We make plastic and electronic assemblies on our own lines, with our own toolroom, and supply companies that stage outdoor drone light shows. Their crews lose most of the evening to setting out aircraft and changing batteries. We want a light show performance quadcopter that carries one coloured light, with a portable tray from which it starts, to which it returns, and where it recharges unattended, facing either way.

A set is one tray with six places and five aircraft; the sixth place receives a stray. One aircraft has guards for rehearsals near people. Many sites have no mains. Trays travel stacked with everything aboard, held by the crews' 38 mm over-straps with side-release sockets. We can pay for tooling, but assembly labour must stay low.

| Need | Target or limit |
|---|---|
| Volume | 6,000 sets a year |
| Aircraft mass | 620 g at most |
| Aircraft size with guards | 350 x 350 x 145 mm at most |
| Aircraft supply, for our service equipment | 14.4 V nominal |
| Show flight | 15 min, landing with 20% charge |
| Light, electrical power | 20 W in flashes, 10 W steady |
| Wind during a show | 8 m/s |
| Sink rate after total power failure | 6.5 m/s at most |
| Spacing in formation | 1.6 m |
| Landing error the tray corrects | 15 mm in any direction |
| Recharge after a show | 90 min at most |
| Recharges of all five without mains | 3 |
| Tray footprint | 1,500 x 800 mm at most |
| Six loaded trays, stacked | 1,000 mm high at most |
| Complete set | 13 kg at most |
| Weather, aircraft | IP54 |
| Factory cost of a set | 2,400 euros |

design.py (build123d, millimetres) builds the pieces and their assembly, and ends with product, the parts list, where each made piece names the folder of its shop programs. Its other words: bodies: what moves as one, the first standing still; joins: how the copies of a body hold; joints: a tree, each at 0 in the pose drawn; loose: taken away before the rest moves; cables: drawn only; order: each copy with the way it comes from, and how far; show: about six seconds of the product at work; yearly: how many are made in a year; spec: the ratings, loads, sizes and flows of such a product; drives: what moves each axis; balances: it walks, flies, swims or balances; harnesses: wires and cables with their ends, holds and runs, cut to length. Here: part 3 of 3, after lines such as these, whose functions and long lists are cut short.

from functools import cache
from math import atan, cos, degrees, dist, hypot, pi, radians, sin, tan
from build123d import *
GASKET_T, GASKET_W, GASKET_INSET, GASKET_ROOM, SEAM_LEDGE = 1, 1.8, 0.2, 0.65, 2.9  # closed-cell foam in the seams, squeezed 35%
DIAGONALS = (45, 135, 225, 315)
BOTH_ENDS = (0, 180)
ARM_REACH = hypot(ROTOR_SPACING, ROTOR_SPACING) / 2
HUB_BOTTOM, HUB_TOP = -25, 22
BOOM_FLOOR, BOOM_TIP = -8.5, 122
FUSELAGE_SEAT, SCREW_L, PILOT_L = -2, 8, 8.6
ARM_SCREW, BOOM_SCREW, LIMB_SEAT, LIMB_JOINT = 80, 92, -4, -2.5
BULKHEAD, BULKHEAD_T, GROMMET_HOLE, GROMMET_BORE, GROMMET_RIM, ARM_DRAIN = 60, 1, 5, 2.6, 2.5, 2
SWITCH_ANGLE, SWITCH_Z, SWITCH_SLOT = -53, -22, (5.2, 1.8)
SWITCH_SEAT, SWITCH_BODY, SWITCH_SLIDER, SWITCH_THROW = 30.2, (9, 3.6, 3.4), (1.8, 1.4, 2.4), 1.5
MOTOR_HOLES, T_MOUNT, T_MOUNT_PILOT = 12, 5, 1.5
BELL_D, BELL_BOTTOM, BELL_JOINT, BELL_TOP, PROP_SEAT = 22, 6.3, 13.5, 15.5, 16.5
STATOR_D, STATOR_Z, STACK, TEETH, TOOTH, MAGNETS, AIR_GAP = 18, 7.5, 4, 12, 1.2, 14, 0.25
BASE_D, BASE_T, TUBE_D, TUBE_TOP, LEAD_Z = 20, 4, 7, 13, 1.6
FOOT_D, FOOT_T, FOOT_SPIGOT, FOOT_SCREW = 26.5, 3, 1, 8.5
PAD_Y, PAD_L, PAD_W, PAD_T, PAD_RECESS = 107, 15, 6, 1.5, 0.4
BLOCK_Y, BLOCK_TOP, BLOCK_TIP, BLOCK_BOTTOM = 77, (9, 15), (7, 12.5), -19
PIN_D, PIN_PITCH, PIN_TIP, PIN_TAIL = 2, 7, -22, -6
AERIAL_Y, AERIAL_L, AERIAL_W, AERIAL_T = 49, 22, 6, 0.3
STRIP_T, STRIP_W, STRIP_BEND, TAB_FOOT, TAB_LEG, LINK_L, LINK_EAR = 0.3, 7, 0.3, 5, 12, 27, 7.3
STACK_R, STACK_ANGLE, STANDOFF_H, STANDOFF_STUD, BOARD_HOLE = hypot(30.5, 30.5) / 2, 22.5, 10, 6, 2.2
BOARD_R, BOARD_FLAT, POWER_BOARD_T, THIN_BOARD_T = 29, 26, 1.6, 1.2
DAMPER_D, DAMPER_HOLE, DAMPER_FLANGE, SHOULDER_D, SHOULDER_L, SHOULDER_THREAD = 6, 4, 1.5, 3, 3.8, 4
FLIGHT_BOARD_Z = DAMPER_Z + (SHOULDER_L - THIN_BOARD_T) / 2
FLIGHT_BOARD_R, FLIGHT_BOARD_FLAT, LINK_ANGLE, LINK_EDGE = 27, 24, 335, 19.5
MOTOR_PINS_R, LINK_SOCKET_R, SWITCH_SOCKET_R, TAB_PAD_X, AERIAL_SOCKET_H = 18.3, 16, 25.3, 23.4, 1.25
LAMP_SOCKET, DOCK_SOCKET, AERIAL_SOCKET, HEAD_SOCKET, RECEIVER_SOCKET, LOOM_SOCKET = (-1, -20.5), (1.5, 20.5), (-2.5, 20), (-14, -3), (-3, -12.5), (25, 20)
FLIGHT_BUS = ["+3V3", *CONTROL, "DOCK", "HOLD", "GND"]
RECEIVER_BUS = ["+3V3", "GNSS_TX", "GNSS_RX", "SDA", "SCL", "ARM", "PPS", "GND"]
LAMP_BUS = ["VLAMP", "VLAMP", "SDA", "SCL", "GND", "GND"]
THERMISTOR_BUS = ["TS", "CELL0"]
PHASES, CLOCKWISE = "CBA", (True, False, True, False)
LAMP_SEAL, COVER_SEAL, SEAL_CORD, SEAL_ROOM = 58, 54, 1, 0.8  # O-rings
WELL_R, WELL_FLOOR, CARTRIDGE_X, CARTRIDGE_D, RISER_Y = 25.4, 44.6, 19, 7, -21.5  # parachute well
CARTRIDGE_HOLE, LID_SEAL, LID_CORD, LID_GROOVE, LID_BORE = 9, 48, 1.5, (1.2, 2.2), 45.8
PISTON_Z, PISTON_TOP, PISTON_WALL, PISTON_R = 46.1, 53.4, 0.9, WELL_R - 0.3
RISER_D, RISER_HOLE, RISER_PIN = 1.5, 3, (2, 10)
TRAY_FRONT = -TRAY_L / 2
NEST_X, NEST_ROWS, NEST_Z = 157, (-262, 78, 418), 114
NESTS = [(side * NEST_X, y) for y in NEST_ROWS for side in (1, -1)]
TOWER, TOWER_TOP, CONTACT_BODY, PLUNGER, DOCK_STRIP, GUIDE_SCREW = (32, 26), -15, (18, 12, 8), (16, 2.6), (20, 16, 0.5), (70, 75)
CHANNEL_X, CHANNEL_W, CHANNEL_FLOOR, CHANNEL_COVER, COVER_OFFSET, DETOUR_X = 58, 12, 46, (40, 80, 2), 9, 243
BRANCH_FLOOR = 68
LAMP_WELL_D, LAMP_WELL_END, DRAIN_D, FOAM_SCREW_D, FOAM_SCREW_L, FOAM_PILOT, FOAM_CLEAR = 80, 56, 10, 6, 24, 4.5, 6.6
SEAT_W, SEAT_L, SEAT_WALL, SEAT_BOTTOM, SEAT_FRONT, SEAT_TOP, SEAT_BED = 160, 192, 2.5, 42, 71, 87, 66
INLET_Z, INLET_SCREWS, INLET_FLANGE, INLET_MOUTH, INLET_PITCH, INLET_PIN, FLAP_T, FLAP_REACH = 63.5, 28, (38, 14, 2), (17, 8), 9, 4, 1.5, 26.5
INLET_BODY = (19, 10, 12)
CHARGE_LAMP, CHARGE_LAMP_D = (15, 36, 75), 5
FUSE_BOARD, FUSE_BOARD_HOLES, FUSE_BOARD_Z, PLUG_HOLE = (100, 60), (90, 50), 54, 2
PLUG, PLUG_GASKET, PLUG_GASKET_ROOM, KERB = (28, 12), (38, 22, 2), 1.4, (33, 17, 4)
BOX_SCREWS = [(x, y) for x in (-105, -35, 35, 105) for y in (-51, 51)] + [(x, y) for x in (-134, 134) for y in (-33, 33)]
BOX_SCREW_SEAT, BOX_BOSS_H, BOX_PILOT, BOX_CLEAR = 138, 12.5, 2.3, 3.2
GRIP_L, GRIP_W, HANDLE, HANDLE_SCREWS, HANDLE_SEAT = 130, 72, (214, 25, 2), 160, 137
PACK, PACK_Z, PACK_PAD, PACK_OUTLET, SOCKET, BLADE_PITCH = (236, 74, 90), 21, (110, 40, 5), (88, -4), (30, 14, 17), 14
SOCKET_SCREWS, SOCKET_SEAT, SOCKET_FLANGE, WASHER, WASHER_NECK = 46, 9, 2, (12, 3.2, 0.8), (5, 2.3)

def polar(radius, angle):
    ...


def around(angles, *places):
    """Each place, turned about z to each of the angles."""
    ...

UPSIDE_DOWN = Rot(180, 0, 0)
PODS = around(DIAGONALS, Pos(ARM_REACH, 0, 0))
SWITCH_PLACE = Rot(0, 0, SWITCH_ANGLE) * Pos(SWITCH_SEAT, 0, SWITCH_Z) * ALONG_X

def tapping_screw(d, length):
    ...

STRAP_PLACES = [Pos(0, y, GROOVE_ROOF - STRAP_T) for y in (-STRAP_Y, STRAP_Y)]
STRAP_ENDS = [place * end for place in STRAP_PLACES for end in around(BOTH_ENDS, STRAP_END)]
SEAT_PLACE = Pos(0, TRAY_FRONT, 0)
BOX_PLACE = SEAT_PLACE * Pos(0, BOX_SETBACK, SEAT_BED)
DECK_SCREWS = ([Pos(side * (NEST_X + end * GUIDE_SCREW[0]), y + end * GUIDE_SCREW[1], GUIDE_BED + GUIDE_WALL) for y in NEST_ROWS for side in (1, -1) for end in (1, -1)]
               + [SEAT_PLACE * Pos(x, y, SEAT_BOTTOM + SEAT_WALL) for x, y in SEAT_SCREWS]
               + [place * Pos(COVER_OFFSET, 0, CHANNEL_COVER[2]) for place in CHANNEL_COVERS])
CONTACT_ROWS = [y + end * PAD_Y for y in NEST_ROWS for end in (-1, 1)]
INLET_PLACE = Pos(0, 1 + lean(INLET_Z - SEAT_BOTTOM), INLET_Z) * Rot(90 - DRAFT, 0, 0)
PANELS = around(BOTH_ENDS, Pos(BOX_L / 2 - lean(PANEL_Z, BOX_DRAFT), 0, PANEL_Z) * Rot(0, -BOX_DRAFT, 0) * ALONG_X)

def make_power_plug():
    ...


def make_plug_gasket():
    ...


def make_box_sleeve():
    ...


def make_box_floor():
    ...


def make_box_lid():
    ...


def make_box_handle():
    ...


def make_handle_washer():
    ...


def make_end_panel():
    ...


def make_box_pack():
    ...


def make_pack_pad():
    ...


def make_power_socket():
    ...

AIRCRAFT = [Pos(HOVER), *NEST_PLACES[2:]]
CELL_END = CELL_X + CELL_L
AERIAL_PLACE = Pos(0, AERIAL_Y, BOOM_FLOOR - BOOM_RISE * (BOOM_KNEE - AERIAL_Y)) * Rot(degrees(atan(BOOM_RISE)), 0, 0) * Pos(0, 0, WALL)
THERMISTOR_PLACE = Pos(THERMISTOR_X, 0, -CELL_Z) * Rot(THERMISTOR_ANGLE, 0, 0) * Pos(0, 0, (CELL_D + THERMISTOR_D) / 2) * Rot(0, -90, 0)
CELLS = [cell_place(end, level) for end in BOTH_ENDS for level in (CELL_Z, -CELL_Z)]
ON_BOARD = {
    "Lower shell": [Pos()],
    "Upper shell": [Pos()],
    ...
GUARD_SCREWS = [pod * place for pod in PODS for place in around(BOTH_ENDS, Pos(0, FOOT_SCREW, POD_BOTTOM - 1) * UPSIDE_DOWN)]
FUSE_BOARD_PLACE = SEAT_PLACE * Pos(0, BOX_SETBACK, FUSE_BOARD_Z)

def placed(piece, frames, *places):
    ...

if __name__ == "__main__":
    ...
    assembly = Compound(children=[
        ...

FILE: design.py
        *placed(tapping_screw(2.9, 10), [FUSE_BOARD_PLACE], *[hole * UPSIDE_DOWN for hole in GridLocations(*FUSE_BOARD_HOLES, 2, 2)]),  # Board screw
        BOX_PLACE * make_power_plug(),  # Power plug-1
        BOX_PLACE * Pos(0, 0, -SEAT_WALL - PLUG_GASKET_ROOM) * make_plug_gasket(),  # Plug gasket-1
        BOX_PLACE * make_box_floor(),  # Box floor-1
        BOX_PLACE * make_box_sleeve(),  # Box sleeve-1
        BOX_PLACE * make_box_lid(),  # Box lid-1
        *placed(tapping_screw(2.9, 32), [BOX_PLACE], *[Pos(x, y, BOX_SCREW_SEAT) for x, y in BOX_SCREWS]),  # Lid screw
        BOX_PLACE * Pos(0, 0, HANDLE_SEAT) * make_box_handle(),  # Box handle-1
        *placed(tapping_screw(2.9, 13), [BOX_PLACE], *around(BOTH_ENDS, Pos(HANDLE_SCREWS / 2, 0, HANDLE_SEAT + WASHER_NECK[1] + WASHER[2]))),  # Handle screw
        *placed(make_handle_washer(), [BOX_PLACE], *around(BOTH_ENDS, Pos(HANDLE_SCREWS / 2, 0, HANDLE_SEAT))),  # Handle washer
        *placed(make_end_panel(), [BOX_PLACE], *PANELS),  # End panel
        BOX_PLACE * Pos(0, 0, PACK_Z) * make_box_pack(),  # Box pack-1
        BOX_PLACE * Pos(0, 0, PACK_Z + PACK[2]) * make_pack_pad(),  # Pack pad-1
        BOX_PLACE * make_power_socket(),  # Power socket-1
        *placed(tapping_screw(2, SCREW_L), [BOX_PLACE], *around(BOTH_ENDS, Pos(SOCKET_SCREWS / 2, 0, SOCKET_SEAT + SOCKET_FLANGE))),  # Socket screw
    ])


# ---- What the pieces are, and how they hold, move, are wired and go together.
UP, DOWN = (0, 0, 1), (0, 0, -1)
GREY, BLACK, DARK = "#9a9a9c plastic", "#1f2124 plastic", "#33373a plastic"
MOTOR = "brushless outrunner motor 1804, 1700 KV, 16.8 V, 4 A continuous, T-mount"
STACKER = "keyed, shrouded board-to-board connector, 10 mm stack, 4 power blades of 18 A and 8 signal pins"
INLET = "polarised panel DC inlet, 2 poles, 30 A, with leads"
CRAFT = range(len(AIRCRAFT))
NOSES = ("front", "rear")
ROTORS = ("front left", "rear left", "rear right", "front right")


def made(folder, material, finish, **more):
    return {"folder": folder, "material": material, "finish": finish, **more}


def bought(name, material, finish, grams, **more):
    return {"bought": name, "material": material, "finish": finish, "grams": grams, **more}


def screw(name):
    return {"bought": name, "material": "stainless steel 304", "finish": "stainless steel"}


def own_thread(d, pitch, length):
    return [{"male": True, "d": d, "pitch": -pitch, "from": [0, 0, 0], "to": [0, 0, -length]}]


def sealing_screw(d, grams):
    return bought(f"thread-forming sealing screw {d} x {SCREW_L}, pan head with a seal coated on its underside", "stainless steel 304", "stainless steel", grams,
                  threads=own_thread(d, 0.7, SCREW_L))


def m2(x, y, start, end, male=False):
    return {"male": male, "d": 2, "pitch": 0.4, "from": [x, y, start], "to": [x, y, end]}


PIECES = {
    "Lower shell": made("lower_shell", "PA6-GF30", GREY),
    "Upper shell": made("upper_shell", "PC-ABS", GREY),
    "End cap": made("end_cap", "PC-ABS", GREY),
    "Fuselage gasket": made("fuselage_gasket", "foam", "grey foam"),
    "Boom gasket": made("boom_gasket", "foam", "grey foam"),
    "Cap gasket": made("cap_gasket", "foam", "grey foam"),
    "Guard": made("guard", "PA6-GF30", "#85878b plastic"),
    "Charging pad": made("charging_pad", "brass C260", "gold"),
    "Signal block": made("signal_block", "PA6", "white plastic"),
    "Signal pin": bought("spring-loaded pogo pin 2 x 16, solder tail, 1 A, 0.15 N at half its 2 mm stroke", "brass", "gold", 0.25),
    "Link antenna": bought("flexible antenna 22 x 6, 2.4 and 5 GHz, self-adhesive, U.FL lead", "polyimide", BLACK, 0.2),
    "Pressure vent": bought("self-adhesive vent membrane 5 mm on polyester fleece", "PET", "white plastic", 0.02),  # the membrane is PTFE
    "Power switch": bought("sealed slide switch 9 x 3.6, IP67, 30 V 0.1 A, with lead", "PBT and brass", BLACK, 0.4),
    "Arm grommet": bought("silicone grommet for a 5 mm hole, 2.6 mm bore, 1 mm panel", "silicone", "black rubber", 0.1),  # silicone fills the gaps between its leads
    "Motor base": bought(MOTOR, "aluminium 7075", "black anodised", 3, threads=[m2(*polar(MOTOR_HOLES / 2, angle), 0, BASE_T) for angle in DIAGONALS]),
    "Motor stator": bought(MOTOR, "silicon steel", "steel", 3.4),
    "Motor winding": bought(MOTOR, "copper", "copper", 3.3),
    "Motor bearing": bought(MOTOR, "bearing steel", "steel", 0.2),
    "Motor magnet ring": bought(MOTOR, "steel and NdFeB", "aluminium", 4.2),
    "Motor bell": bought(MOTOR, "aluminium and steel", "aluminium", 2.2, threads=[m2(x, 0, PROP_SEAT, BELL_JOINT) for x in (-T_MOUNT / 2, T_MOUNT / 2)]),
    "Propeller CW": made("propeller_cw", "PA6-GF30", "#d4d5d8 plastic"),
    "Propeller CCW": made("propeller_ccw", "PA6-GF30", "#d4d5d8 plastic"),
    "Cell": bought("lithium-ion cell 18650, flat top, 3.6 V 3 Ah 20 A, steel can", "steel", "green paint", 46),  # its colour is a shrink sleeve
    "Cell ring": bought("self-adhesive fish-paper insulating ring 18 x 9 x 0.25", "card", "grey paint", 0.05),
    "Cell tab": made("cell_tab", "steel DC01", "steel"),  # tabs and links are of strip that is nickel-plated at the mill
    "Cell link": made("cell_link", "steel DC01", "steel"),
    "Cell pad": made("cell_pad", "foam", "black foam"),
    "Cell spacer": made("cell_spacer", "foam", "black foam"),
    "Cell thermistor": bought("NTC thermistor 10k, B 3435, epoxy bead 2 x 4, with insulated leads", "epoxy", BLACK, 0.03),
    "Standoff": bought("male-female hexagon standoff M2 x 10 + 6, 4 across flats, aluminium", "aluminium", "aluminium", 0.4,
                       threads=[m2(0, 0, 0, -STANDOFF_STUD, True), m2(0, 0, STANDOFF_H, STANDOFF_H - STANDOFF_STUD)]),
    "Motor board": made("motor_board", "FR4", "green"),
    "Battery board": made("battery_board", "FR4", "green"),
    "Flight board": made("flight_board", "FR4", "green"),
    "Lamp board": made("lamp_board", "FR4", "white"),  # four layers with thermal vias in place of an aluminium core
    "Receiver board": made("receiver_board", "FR4", "green"),
    "Stack header": bought(STACKER + ", header", "PBT and brass", BLACK, 0.7),
    "Stack socket": bought(STACKER + ", socket", "PBT and brass", BLACK, 0.5),
    "Damper": bought("silicone damping grommet, 3 mm bore, 4 mm hole, 1.2 mm board", "silicone", "blue rubber", 0.08),
    "Stack screw": bought("shoulder screw M2 x 4, shoulder 3 x 3.8, head 5.5", "stainless steel 304", "stainless steel", 0.55,
                          threads=[m2(0, 0, -SHOULDER_L, -SHOULDER_L - SHOULDER_THREAD, True)]),
    "Thermal pad": made("thermal_pad", "silicone", "grey rubber"),  # insulating, ceramic-filled, on glass cloth, 1.5 W/m K
    "Heat sink": made("heat_sink", "aluminium A380", "#d4d5d8 paint"),
    "Lamp seal": {"bought": f"ORING {LAMP_SEAL}x{SEAL_CORD}", "material": "silicone", "finish": "white rubber"},
    "Diffuser": made("diffuser", "PC", "opal white plastic"),
    "Ribbed ring": made("ribbed_ring", "PC", "#e2e4e8 plastic"),
    "Cover seal": {"bought": f"ORING {COVER_SEAL}x{SEAL_CORD}", "material": "silicone", "finish": "white rubber"},
    "Patch antenna": bought("stacked ceramic GNSS patch antenna 25 x 25 x 8, L1 and L2", "ceramic", "#c9b79a plastic", 14),
    "Gas cartridge": bought("plug-in micro gas cartridge 7 x 9 for a parachute, 2 ohms, fires at 0.8 A in 2 ms", "aluminium", "aluminium", 2),
    "Cartridge holder": bought("surface-mount socket for two 0.8 mm pins, 2.5 mm pitch", "PBT and brass", BLACK, 0.2),
    "Antenna cover": made("antenna_cover", "PC", "#b9b9bb plastic"),
    "Parachute": bought("packed ripstop nylon parachute, 0.3 m2", "fabric", "orange fabric", 12),
    "Cartridge grommet": bought("silicone grommet for a 9 mm hole, 6.6 mm bore, 1.2 mm panel", "silicone", "black rubber", 0.2),
    "Riser grommet": bought("silicone grommet for a 3 mm hole, 1.5 mm bore, 1.2 mm panel", "silicone", "black rubber", 0.05),
    "Riser pin": bought("dowel pin ISO 2338 2 x 10", "stainless steel 304", "stainless steel", 0.25),
    "Parachute piston": made("parachute_piston", "PA6", "white plastic"),
    "Lid seal": {"bought": f"ORING {LID_SEAL}x{LID_CORD}", "material": "silicone", "finish": "white rubber"},
    "Parachute lid": made("parachute_lid", "PC", "#d9dadd plastic"),
    "Tray": made("tray", "foam", "#cfd0d2 foam"),  # expanded polypropylene
    "Nest guide": made("nest_guide", "ABS", BLACK),
    "Nest contact": bought("pogo contact block 18 x 12, two blade plungers, snap-in, 5 A, 1 N at half its 2 mm stroke", "PBT and brass", "gold", 2),
    "Dock strip": made("dock_strip", "brass C260", "gold"),
    "Channel cover": made("channel_cover", "ABS", "#cfd0d2 plastic"),
    "Anchor screw": bought("coarse anchor screw for EPP, 6 x 24", "PA6", BLACK, 1, threads=own_thread(FOAM_SCREW_D, 3, FOAM_SCREW_L)),
    "Strap": made("strap", "fabric", "black fabric"),
    "Buckle": bought("plug of a side-release buckle 38 mm, acetal, black", "pom", BLACK, 8),
    "Box seat": made("box_seat", "PC-ABS V0", BLACK),
    "Inlet flap": made("inlet_flap", "silicone", "#8d9090 rubber"),
    "Charge inlet": bought(INLET, "PA6", "#8d9090 plastic", 3, inside=BLACK),
    "Inlet pin": bought(INLET, "brass", "nickel", 1.2),
    "Charge lamp": bought("panel indicator LED 5 mm, 24 V 5 mA, with resistor and lead", "epoxy", "opal white plastic", 0.5),
    "Fuse board": made("fuse_board", "FR4", "green"),
    "Power plug": bought("blind-mating blade plug for a board, 2 poles, 30 A", "PBT and brass", BLACK, 6),
    "Plug gasket": made("plug_gasket", "foam", "black foam"),
    "Box floor": made("box_floor", "PC-ABS V0", DARK),
    "Box sleeve": made("box_sleeve", "PC-ABS V0", DARK),
    "Box lid": made("box_lid", "PC-ABS V0", DARK),
    "Box handle": made("box_handle", "fabric", "black fabric"),
    "End panel": made("end_panel", "aluminium 5052-H32", "aluminium"),
    "Box pack": bought("lithium-ion battery pack 6S6P, 21.6 V 30 Ah, with protection board, thermistor and XT60 socket", "cells in shrink film", "blue plastic", 2600),
    "Pack pad": made("pack_pad", "foam", "black foam"),
    "Power socket": bought("blind-mating blade socket with flange and leads, 2 poles, 30 A, gathers 1 mm", "PBT and brass", BLACK, 9),
    "Shell screw": sealing_screw(2, 0.25),
    "Cap screw": sealing_screw(1.7, 0.18),
    **{name: screw(f"TAPPING 2x{SCREW_L}") for name in ("Receiver screw", "Guard screw", "Socket screw")},
    **{name: screw(f"TAPPING 1.7x{SCREW_L}") for name in ("Post screw", "Block screw")},
    **{name: screw("TAPPING 2.9x13") for name in ("Inlet screw", "Handle screw")},
    **{name: screw("ISO7045 M2x5") for name in ("Motor screw", "Lamp screw")},  # all M2 screws and studs have a locking patch
    "Cover screw": screw("TAPPING 1.7x12"),
    "Diffuser screw": screw("ISO7045 M1.6x6"),
    "Propeller screw": screw("ISO7045 M2x6"),
    "Handle washer": bought("shoulder washer for a 3 mm screw, flange 12 x 0.8, neck 5 x 2.3", "stainless steel 304", "stainless steel", 0.9),
    "Board screw": screw("TAPPING 2.9x10"),
    "Lid screw": screw("TAPPING 2.9x32"),
}


def numbered(name, count, first=1):
    return [f"{name}-{first + k}" for k in range(count)]


def copies(n):
    """The names of the copies in aircraft n, by piece."""
    return {name: numbered(name, len(places), n * len(places) + 1) for name, places in ON_BOARD.items()}


def point(frame, *xyz):
    return list((frame * Pos(*xyz)).position)


def way(frame, *xyz):
    return list((frame * Pos(*xyz)).position - frame.position)


def motor_copies(n, k):
    """The fixed and the turning parts of a motor."""
    c = copies(n)
    return [c["Motor base"][k], c["Motor stator"][k], c["Motor winding"][k], *c["Motor bearing"][2 * k:2 * k + 2]], [c["Motor bell"][k], c["Motor magnet ring"][k]]


def rotor_name(n, k):
    return f"{ROTORS[k]} rotor {n + 1}"

def aircraft_bodies(n):
    c = copies(n)
    rotors = {rotor_name(n, k): [*motor_copies(n, k)[1], c["Propeller CCW" if k % 2 else "Propeller CW"][k // 2], *c["Propeller screw"][2 * k:2 * k + 2]] for k in range(4)}
    guards = numbered("Guard", 2) + numbered("Guard screw", len(GUARD_SCREWS)) + numbered("Post screw", 2) if n == 0 else []
    turning = sum(rotors.values(), [])
    return {f"aircraft {n + 1}": [name for names in c.values() for name in names if name not in turning] + guards, **rotors}


def aircraft_joins(n):
    c = copies(n)
    shell, receiver = c["Lower shell"][0], c["Receiver board"][0]
    return [*[[name, shell, "glue"] for name in c["Charging pad"] + c["Link antenna"] + c["Pressure vent"] + c["Power switch"] + c["Signal block"] + c["Fuselage gasket"] + c["Boom gasket"]],
            *[[ring, cap, "glue"] for ring, cap in zip(c["Cap gasket"], c["End cap"])],
            *[[spacer, cell, "glue"] for spacer, cell in zip(c["Cell spacer"], c["Cell"][1::2])],
            *[[ring, cell, "glue"] for ring, cell in zip(c["Cell ring"], c["Cell"])],
            *[[pin, c["Signal block"][k // 2], "glue"] for k, pin in enumerate(c["Signal pin"])],
            *[[tab, cell, "weld"] for tab, cell in zip(c["Cell tab"], c["Cell"])],
            *[[tab, c["Battery board"][0], "solder"] for tab in c["Cell tab"]],
            *[[c["Cell link"][k // 2], cell, "weld"] for k, cell in enumerate(c["Cell"])],
            *[[pad, link, "glue"] for pad, link in zip(c["Cell pad"], c["Cell link"])],
            [c["Cell thermistor"][0], c["Cell"][-1], "glue"],
            [c["Stack header"][0], c["Motor board"][0], "solder"], [c["Stack socket"][0], c["Battery board"][0], "solder"],
            [c["Patch antenna"][0], receiver, "glue"], [c["Cartridge holder"][0], receiver, "solder"],  # the patch's feed is soldered too
            [c["Riser pin"][0], c["Ribbed ring"][0], "glue"],
            *[[c["Lid seal"][0], c[name][0], "press"] for name in ("Parachute lid", "Antenna cover")]]


def put(names, side=None, travel=40):
    return {"put": names, "from": list(side), "travel": travel} if side else {"put": names}


def aircraft_order(n):
    c = copies(n)
    ends, sides = ((1, 0, 0), (-1, 0, 0)), ((0, 1, 0), (0, -1, 0))

    def group(name, *steps):
        return {"group": f"{name} {n + 1}", "steps": list(steps)}

    def built(name):
        return [f"@{name} {n + 1}"]

    guards = [*[{"put": [f"Guard-{k + 1}"], "path": [[0, 0, -FOOT_SPIGOT - 0.2], [0, 120 * side[1], 0]]} for k, side in enumerate(sides)],
              put(numbered("Guard screw", len(GUARD_SCREWS)), DOWN), *[put([f"Post screw-{k + 1}"], side) for k, side in enumerate(sides)]] if n == 0 else []
    return [
        *[group(f"signal block {hand}", put([c["Signal block"][k]]), put(c["Signal pin"][2 * k:2 * k + 2], DOWN)) for k, hand in enumerate(("left", "right"))],
        group("lamp", put(c["Heat sink"]), put(c["Thermal pad"], DOWN), put(c["Lamp board"], DOWN), put(c["Lamp screw"], DOWN), put(c["Lamp seal"][:1], DOWN), put(c["Diffuser"], DOWN),
              put(c["Diffuser screw"], DOWN), put(c["Lamp seal"][1:], UP)),
        *[group(f"cell pair {nose}", put([c["Cell"][2 * k + 1]]), put([c["Cell spacer"][k]], UP), put([c["Cell"][2 * k]], UP),
                *[put([c["Cell ring"][j]], way(CELLS[j], *UP)) for j in (2 * k, 2 * k + 1)], put([c["Cell link"][k]], ends[k]),
                put([c["Cell pad"][k]], ends[k])) for k, nose in enumerate(NOSES)],
        *[group(f"end cap {nose}", put([c["End cap"][k]]), put([c["Cap gasket"][k]], ends[1 - k])) for k, nose in enumerate(NOSES)],
        group("motor controller", put(c["Motor board"]), put(c["Stack header"], UP)),
        group("ring", put(c["Ribbed ring"]), put(c["Riser pin"], DOWN)),
        group("cover", put(c["Antenna cover"]), put(c["Cartridge grommet"] + c["Riser grommet"], UP)),
        group("lid", put(c["Parachute lid"]), put(c["Lid seal"], DOWN)),
        group("battery", put(c["Battery board"]), put(c["Stack socket"], DOWN), put(c["Cell tab"][::2], UP), put(c["Cell tab"][1::2], DOWN),
              *[put(built(f"cell pair {nose}"), end) for nose, end in zip(NOSES, ends)], put(c["Cell thermistor"], sides[1])),
        group("flight controller", put(c["Flight board"]), put(c["Damper"], UP)),
        group("receiver", put(c["Receiver board"]), put(c["Patch antenna"] + c["Cartridge holder"], UP)),
        group("aircraft", put(c["Lower shell"]), put(c["Charging pad"], DOWN), put(built("signal block left"), DOWN), put(built("signal block right"), DOWN),
              {"put": c["Power switch"], "path": [way(SWITCH_PLACE, 0, 0, -SWITCH_SLIDER[2] - 0.2), [0, 0, 40]]},
              put(c["Block screw"], UP), put(c["Link antenna"] + c["Pressure vent"], UP), put(c["Fuselage gasket"] + c["Boom gasket"], UP),
              *[put(sum(motor_copies(n, k), []), UP) for k in range(4)], put(c["Motor screw"], DOWN), put(c["Arm grommet"], UP),  # each grommet comes on its motor's leads
              put(built("lamp"), DOWN), put(c["Standoff"][:4], UP), put(built("motor controller"), UP), put(c["Standoff"][4:8], UP),
              put(built("battery"), UP), put(c["Standoff"][8:], UP), put(built("flight controller"), UP), put(c["Stack screw"], UP),
              put(c["Upper shell"], UP), put(c["Shell screw"], DOWN),
              *[put(names, end) for k, end in enumerate(ends) for names in (built(f"end cap {NOSES[k]}"), c["Cap screw"][2 * k:2 * k + 2])],
              *[put(names, UP) for names in (c["Cover seal"][:1], built("ring"), built("receiver"), c["Receiver screw"], c["Cover seal"][1:], built("cover"),
                                             c["Cover screw"], c["Gas cartridge"], c["Parachute piston"], c["Parachute"], built("lid"))],
              *guards, put(c["Propeller CW"] + c["Propeller CCW"], UP), put(c["Propeller screw"], UP)),
        put(built("aircraft"), UP, 200)]


NEST_COUNT = len(NESTS)
BOX_COPIES = ["Box floor-1", "Box sleeve-1", "Box lid-1", "Box handle-1", "Box pack-1", "Pack pad-1", "Power socket-1",
              *numbered("Lid screw", len(BOX_SCREWS)), *[copy for name in ("Handle screw", "Handle washer", "Socket screw", "End panel") for copy in numbered(name, 2)]]
TRAY_JOINS = [*[[f"{name}-{k + 1}", f"Nest guide-{k // 2 + 1}", how] for k in range(2 * NEST_COUNT) for name, how in (("Nest contact", "snap"), ("Dock strip", "glue"))],
              *[[f"Buckle-{k + 1}", f"Strap-{k // 2 + 1}", "sew"] for k in range(len(STRAP_ENDS))],
              ["Power plug-1", "Fuse board-1", "solder"], ["Box sleeve-1", "Box floor-1", "weld"],  # ultrasonic; its energy director melts away and isn't drawn
              ["Charge lamp-1", "Box seat-1", "glue"], ["Pack pad-1", "Box pack-1", "glue"], *[[panel, "Box sleeve-1", "glue"] for panel in numbered("End panel", 2)]]
TRAY_ORDER = [
    put(["Tray-1"]),
    {"group": "fuse board", "steps": [put(["Fuse board-1"]), put(["Power plug-1"], UP), put(["Plug gasket-1"], UP)]},
    {"group": "seat", "steps": [put(["Box seat-1"]), put(["Charge lamp-1"], DOWN), put(["@fuse board"], DOWN), put(numbered("Board screw", 4), DOWN),
                                *[put(names, way(INLET_PLACE, *UP)) for names in (["Inlet flap-1"], ["Charge inlet-1", *numbered("Inlet pin", 2)], numbered("Inlet screw", 2))]]},
    put(["@seat"], UP, 120),
    *[step for k in range(NEST_COUNT) for step in (
        {"group": f"nest {k + 1}", "steps": [put([f"Nest guide-{k + 1}"]), put(numbered("Nest contact", 2, 2 * k + 1) + numbered("Dock strip", 2, 2 * k + 1), UP)]},
        put([f"@nest {k + 1}"], UP, 100))],
    put(numbered("Channel cover", NEST_COUNT), UP, 60), put(numbered("Anchor screw", len(DECK_SCREWS)), UP, 130),
    *[step for k in range(len(STRAP_PLACES)) for step in (
        {"group": f"strap {k + 1}", "steps": [put(numbered("Buckle", 2, 2 * k + 1)), {"put": [f"Strap-{k + 1}"], "in_place": "threaded"}]},
        put([f"@strap {k + 1}"], DOWN, 160))],
    *[put([f"Anchor screw-{len(DECK_SCREWS) + k + 1}"], way(place, *UP)) for k, place in enumerate(STRAP_ENDS)],
    {"group": "power box", "steps": [put(["Box floor-1"]), put(["Power socket-1"], UP), put(numbered("Socket screw", 2), UP),
                                     put(["Box sleeve-1"], UP), put(["Box pack-1"], UP, 140), put(["Pack pad-1"], UP),
                                     *[put([f"End panel-{k + 1}"], way(place, *UP)) for k, place in enumerate(PANELS)], put(["Box lid-1"], UP),
                                     put(numbered("Lid screw", len(BOX_SCREWS)), UP), put(["Box handle-1"], UP),
                                     put(numbered("Handle washer", 2), UP), put(numbered("Handle screw", 2), UP)]},
    put(["@power box"], UP, 100)]


def harness(name, frame, after, ends, runs, holds=None, **contents):
    """A harness whose places and directions are given in the frame."""
    def carried(entries):
        return {key: {word: point(frame, *value) if word == "at" else way(frame, *value) if isinstance(value, tuple) else value for word, value in entry.items()}
                for key, entry in entries.items()}

    return {"name": name, "after": after, "ends": carried(ends), "holds": carried(holds or {}),
            "runs": [[point(frame, *step) if isinstance(step, tuple) else step for step in run] for run in runs], **contents}


def pin_to_pin(bus, supply, amps, signal):
    colours = {"VLAMP": "red", "+3V3": "red", "GND": "black"}
    return [[net, f"a.{k}", f"b.{k}", *((f"{supply} {colours[net]}", amps) if net in colours else (f"{signal} white", 0.01))] for k, net in enumerate(bus, 1)]


def aircraft_harnesses(n):
    c, craft = copies(n), AIRCRAFT[n]
    motor, battery, flight, lamp, receiver = (c[f"{name} board"][0] for name in ("Motor", "Battery", "Flight", "Lamp", "Receiver"))
    plus_x, minus_x, plus_y, minus_y = (1, 0, 0), (-1, 0, 0), (0, 1, 0), (0, -1, 0)
    for k, angle in enumerate(DIAGONALS):
        yield harness(f"Motor leads {ROTORS[k]} {n + 1}", craft * Rot(0, 0, angle), f"@motor controller {n + 1}",
                      {"motor": {"on": c["Motor base"][k], "by": "lead", "at": (ARM_REACH - BASE_D / 2, 0, LEAD_Z), "out": minus_x, "row": plus_y, "pitch": 1.4},
                       "driver": {"board": motor, "ref": f"J{k + 1}"}},
                      [["motor", 48, (ARM_SCREW, 4.6, 1), "grommet", 27, "driver"]],
                      {"grommet": {"by": c["Arm grommet"][k], "at": (BULKHEAD, 0, GASKET_ROOM / 2), "along": plus_x}},
                      wires=[[f"{phase}{k + 1}", f"motor.{pin}", f"driver.{pin}", "AWG24 silicone black", 4] for pin, phase in enumerate(PHASES, 1)])
    yield harness(f"Lamp lead {n + 1}", craft, f"@lamp {n + 1}", {"a": {"board": lamp, "ref": "J1"}, "b": {"board": motor, "ref": "J6"}},
                  [["a", 80, (-4, 1, -21), (-10, 6, -20), (-4, 13, -20), (7, 12, -19), (11, 3, -18), (3, -5, -16), "b"]],
                  wires=pin_to_pin(LAMP_BUS, "AWG26 silicone", 0.85, "AWG30 silicone"))
    yield harness(f"Switch lead {n + 1}", craft * Rot(0, 0, SWITCH_ANGLE), f"@battery {n + 1}",
                  {"switch": {"on": c["Power switch"][0], "by": "lead", "at": (SWITCH_SEAT - 1.2, -2.5, SWITCH_Z + SWITCH_BODY[1] / 2), "out": UP, "row": plus_y, "pitch": 1},
                   "plug": {"board": battery, "ref": "J11"}},
                  [["switch", 28, (30.4, -3, -11), (34.5, -2, -2), "plug"]],
                  wires=[[net, f"switch.{pin}", f"plug.{pin}", "AWG32 PTFE orange", 0.01] for pin, net in enumerate(("BAT", "SWITCHED"), 1)])
    yield harness(f"Thermistor lead {n + 1}", craft, c["Cell thermistor"][0],
                  {"bead": {"on": c["Cell thermistor"][0], "by": "lead", "at": point(THERMISTOR_PLACE, 0, 0, 0), "out": plus_x, "row": plus_y, "pitch": 0.8},
                   "monitor": {"board": battery, "ref": "J12", "out": minus_x}},
                  [["bead", 21, "monitor"]], wires=[[net, f"bead.{pin}", f"monitor.{pin}", "AWG32 PTFE black", 0.01] for pin, net in enumerate(THERMISTOR_BUS, 1)])
    yield harness(f"Flight lead {n + 1}", craft * Rot(0, 0, LINK_ANGLE), f"@flight controller {n + 1}", {"a": {"board": battery, "ref": "J8"}, "b": {"board": flight, "ref": "J1"}},
                  [["a", 26, (29, 0, 8.5), "b"]], wires=pin_to_pin(FLIGHT_BUS, "AWG30 PTFE", 0.7, "AWG32 PTFE"))
    yield harness(f"Receiver lead {n + 1}", craft, f"@flight controller {n + 1}", {"a": {"board": flight, "ref": "J2"}, "b": {"board": receiver, "ref": "J1"}},
                  [["a", 80, *[(*polar(15.5, 135 - 45 * k), 17 + 3 * k) for k in range(5)], "b"]], wires=pin_to_pin(RECEIVER_BUS, "AWG30 PTFE", 0.2, "AWG32 PTFE"))
    for k, (end, hand, nose) in enumerate(zip(BOTH_ENDS, ("left", "right"), NOSES)):
        frame = craft * Rot(0, 0, end)
        pins = {name: {"on": c["Signal pin"][2 * k + j], "by": "solder", "at": (0, BLOCK_Y + (j - 0.5) * PIN_PITCH, PIN_TAIL), "out": UP} for j, name in enumerate(("sense", "return"))}
        yield harness(f"Boom leads {hand} {n + 1}", frame, f"@battery {n + 1}",
                      {"plug": {"board": battery, "ref": f"J{9 + k}"}, "pad": {"on": c["Charging pad"][k], "by": "solder", "at": (0, PAD_Y, BOOM_FLOOR + PAD_RECESS), "out": UP}, **pins},
                      [["plug", 30, "fork", 60, (4.2, BOOM_SCREW, 1.2), "pad"], ["fork", 22, "sense"], ["fork", 30, (-1.5, BLOCK_Y - 3, 2), "return"]],
                      {"fork": {"at": (1.5, 56, 2), "along": plus_y}},
                      wires=[[f"POLE{k + 1}", "plug.1", "pad.1", "AWG26 silicone red", 1.6], ["DOCK", "plug.2", "sense.1", "AWG28 silicone white", 0.01],
                             ["GND", "plug.3", "return.1", "AWG28 silicone black", 0.01]])
        # The coax plugs onto the flight board's socket J3 or J4.
        yield harness(f"Antenna lead {hand} {n + 1}", frame, f"@flight controller {n + 1}",
                      {"radio": {"on": flight, "by": "U.FL", "at": (*AERIAL_SOCKET, FLIGHT_BOARD_Z + THIN_BOARD_T + AERIAL_SOCKET_H), "out": UP, "row": plus_x, "exit": plus_y},
                       "antenna": {"on": c["Link antenna"][k], "by": "lead", "at": point(AERIAL_PLACE, -1.5, 8, AERIAL_T + 0.6), "out": minus_y}},
                      [["radio", 46, (-2.5, 33, 7), (-2.5, 43, -3), "antenna"]], cables=[{"kind": "coax", "d": 1.13, "from": "radio", "to": "antenna"}])
        yield harness(f"Balance wire {nose} {n + 1}", frame, c["Cell link"][k],
                      {"link": {"on": c["Cell link"][k], "by": "solder", "at": (CELL_END, -LINK_EAR, 0), "out": minus_x}, "monitor": {"board": battery, "ref": f"J{5 + k}", "out": plus_x}},
                      [["link", 70, "monitor"]], wires=[[("CELL3", "CELL1")[k], "link.1", "monitor.1", "AWG28 silicone yellow", 0.05]])


def tray_harnesses():
    def tape(x, y, z, along):
        return {"by": "tape", "on": "Tray-1", "at": (x, y, z), "along": along}

    level, branch, plus_y = CHANNEL_FLOOR + 2.4, BRANCH_FLOOR + 1.4, (0, 1, 0)
    *near, last = CONTACT_ROWS
    stops = sorted([near[0] - 50, *near, *NEST_ROWS[:-1]])
    for column, side in enumerate((1, -1)):
        x, detour = side * CHANNEL_X, side * DETOUR_X
        ends = {f"contact{k}": {"on": f"Nest contact-{4 * (k // 2) + 2 * column + k % 2 + 1}", "by": "solder", "at": (side * NEST_X, y, NEST_Z + TOWER_TOP - CONTACT_BODY[2]), "out": DOWN}
                for k, y in enumerate(CONTACT_ROWS)}
        tapes = {f"tape{k}": tape(x, y - 25, level, plus_y) for k, y in enumerate(stops)}
        tapes |= {f"turn{k}": tape(x + side * 25, y, branch, (side, 0, 0)) for k, y in enumerate(near)}
        tapes |= {"across": tape(side * (NEST_X + 23), near[-1], branch, (side, 0, 0))}
        tapes |= {name: tape(detour, y, branch, plus_y) for name, y in (("out", near[-1] + 25), ("beside", NEST_ROWS[-1]), ("on", last - 25))}
        trunk = ["plug", 105, (x, TRAY_FRONT + SEAT_L, level + 2), "tape0", *[step for k in range(1, len(stops)) for step in (stops[k] - stops[k - 1] + 3, f"tape{k}")]]
        branches = [[f"tape{stops.index(y)}", 65, (x, y - 3, branch), f"turn{k}", 100, (side * (NEST_X - 15), y, branch + 1), f"contact{k}"] for k, y in enumerate(near)]
        branches.append([f"turn{len(near) - 1}", 100, "across", 90, (detour - side * 3, near[-1] + 1, branch), "out", 85, "beside", 85, "on",
                         130, (detour - side * 3, last - 1, branch), f"contact{len(near)}"])
        yield harness(f"Nest loom {column + 1}", Pos(), "Tray-1", {"plug": {"board": "Fuse board-1", "ref": f"J{2 + column}", "keyed": "label"}, **ends}, [trunk, *branches], tapes,
                      wires=[[f"RETURN{k + column}" if k % 2 else f"NEST{k + column + 1}", f"plug.{k + 1}", f"contact{k}.1", f"AWG22 {'black' if k % 2 else 'red'}", 1.9] for k in range(len(CONTACT_ROWS))])
    across = {"row": (1, 0, 0)}
    yield harness("Inlet leads", SEAT_PLACE, "Charge inlet-1",
                  {"inlet": {"on": "Charge inlet-1", "by": "lead", "at": point(INLET_PLACE, 0, 0, -INLET_BODY[2]), "out": plus_y, "pitch": INLET_PITCH, **across},
                   "plug": {"board": "Fuse board-1", "ref": "J4"}},
                  [["inlet", 70, "plug"]], wires=[["GND", "inlet.1", "plug.1", "AWG16 silicone black", 10], ["INLET", "inlet.2", "plug.2", "AWG16 silicone red", 10]])
    yield harness("Charge lamp lead", SEAT_PLACE, "@fuse board",
                  {"lamp": {"on": "Charge lamp-1", "by": "lead", "at": point(Pos(CHARGE_LAMP), 0, 0, -2), "out": DOWN, "pitch": 2.5, **across},
                   "plug": {"board": "Fuse board-1", "ref": "J5"}},
                  [["lamp", 65, "plug"]], wires=[["GLOW", "lamp.1", "plug.1", "AWG28 red", 0.01], ["BLINK", "lamp.2", "plug.2", "AWG28 black", 0.01]])
    yield harness("Pack leads", BOX_PLACE, "Box sleeve-1",
                  {"socket": {"on": "Power socket-1", "by": "lead", "at": (0, SOCKET[1] / 2, SOCKET[2] - 3), "out": plus_y, "pitch": 5, **across},
                   "pack": {"on": "Box pack-1", "by": "XT60", "at": (*PACK_OUTLET, PACK_Z + PACK[2] + 6), "out": plus_y, **across}},
                  [["socket", 115, (0, 42, 16), (15, 47, 45), "wall", 120, (PACK_OUTLET[0] - 2, 46, 85), (PACK_OUTLET[0], 43, 115), "pack"]],
                  {"wall": {"by": "tape", "on": "Box sleeve-1", "at": (50, 50, 60), "along": (1, 0, 0)}},
                  wires=[["GND", "socket.2", "pack.1", "AWG14 silicone black", 12], ["PACK", "socket.1", "pack.2", "AWG14 silicone red", 12]])


def spin(turns, craft=CRAFT):
    return {rotor_name(n, k): 360 * turns * (1 if k % 2 else -1) for n in craft for k in range(4)}


CLIMB = 500
AIRCRAFT_GRAMS = 550
TRAY_GRAMS = 8750

product = {
    "name": "Light show quadcopter with charging tray",
    "yearly": 6000,  # trays, each with its aircraft
    "balances": True,
    "pieces": PIECES,
    "bodies": {"tray": ["Tray-1"], "power box": BOX_COPIES, **{name: body for n in CRAFT for name, body in aircraft_bodies(n).items()}},
    "joins": TRAY_JOINS + [join for n in CRAFT for join in aircraft_joins(n)],
    "joints": [
        {"name": "box lift", "type": "slide", "on": "tray", "moves": "power box", "at": point(BOX_PLACE, 0, 0, 0), "axis": UP, "range": [0, 100], "loose": True},
        *[{"name": f"flight {n + 1}", "type": "slide", "on": "tray", "moves": f"aircraft {n + 1}", "at": point(AIRCRAFT[n], 0, 0, 0), "axis": UP,
           "range": [0, CLIMB], "loose": True} for n in CRAFT],
        *[{"name": rotor_name(n, k), "type": "hinge", "on": f"aircraft {n + 1}", "moves": rotor_name(n, k), "at": point(AIRCRAFT[n] * pod, 0, 0, STATOR_Z), "axis": UP}
          for n in CRAFT for k, pod in enumerate(PODS)]],
    # 1700 KV is 0.0056 N m an ampere: 4 A without end, 8 A at the drivers' limit, 17,000 rpm under the propeller.
    "drives": [{"joint": rotor_name(n, k), "by": [copies(n)["Motor base"][k], copies(n)["Motor bell"][k]], "rated": 0.022, "peak": 0.04, "speed": 102000}
               for n in CRAFT for k in range(4)],
    # Tray: 21.6 V 12 A (25.2 V when full) from the box pack, through its protection board, the blade plug and a 15 A fuse, then a switch and a 3 A fuse
    # for each nest, to the nest's two contacts, which are dead while it is empty. A 25.2 V 10 A charger on the inlet fills the box, through an ideal diode.
    # Aircraft: the pads feed a rectifier and a 16.8 V 2.1 A charger on the battery board by the boom leads; the signal pins report the nest.
    # The power switch (switch lead) wakes the protector; at OFF that opens the cut-off. At ON the processor can switch off too (HOLD), and the nest wakes it.
    # VBAT, 14.4 V 18 A (34 A for a second) from four cells through cut-off and 25 A fuse: by two 18 A blades a pole of the stack connector to the four
    # 8 A bridges on the motor board (motor leads; sensorless, no brakes), and 1.7 A (2.1 A from empty cells) through a 3 A fuse and the lamp lead to the lamp's four drivers.
    # Motors and leads are all alike: the board straps DIR high on the front left and rear right drivers, which turn clockwise, and low on the others.
    # 3.3 V 2 A from the motor board's converter: by the flight lead to processor, inertial units, barometer and radios (antenna leads),
    # and on by the receiver lead to receiver, amplifier and compass, and to the store from which the parachute's own controller fires if power fails.
    # There is no stop button: the ground station's kill command, or a lost flight lead, raises STOP, which cuts all four drivers.
    "harnesses": [*tray_harnesses(), *[loom for n in CRAFT for loom in aircraft_harnesses(n)]],
    "cables": [{"d": RISER_D, "finish": "white fabric", "through": [[f"aircraft {n + 1}", point(AIRCRAFT[n], 0, RISER_Y, z), DOWN] for z in (PISTON_Z + PISTON_WALL, HUB_TOP + 1)]}
               for n in CRAFT],  # the parachutes' risers, of aramid braid that bears 1.5 kN
    "order": TRAY_ORDER + [step for n in reversed(CRAFT) for step in aircraft_order(n)],
    "show": [{"move": spin(3), "light": True, "seconds": 1.5, "steady": True},
             {"move": {**spin(8), **{f"flight {n + 1}": 260 + 50 * n if n else 100 for n in CRAFT}}, "light": True, "seconds": 2.5, "steady": True},
             {"move": {**spin(13), **{f"flight {n + 1}": 0 for n in CRAFT}}, "light": True, "seconds": 2.5, "steady": True}],
    "spec": {"grams": len(AIRCRAFT) * AIRCRAFT_GRAMS + TRAY_GRAMS, "volts": 14.4, "ip": 54},  # volts and IP are the aircraft's; the tray has 21.6 V and drains
}
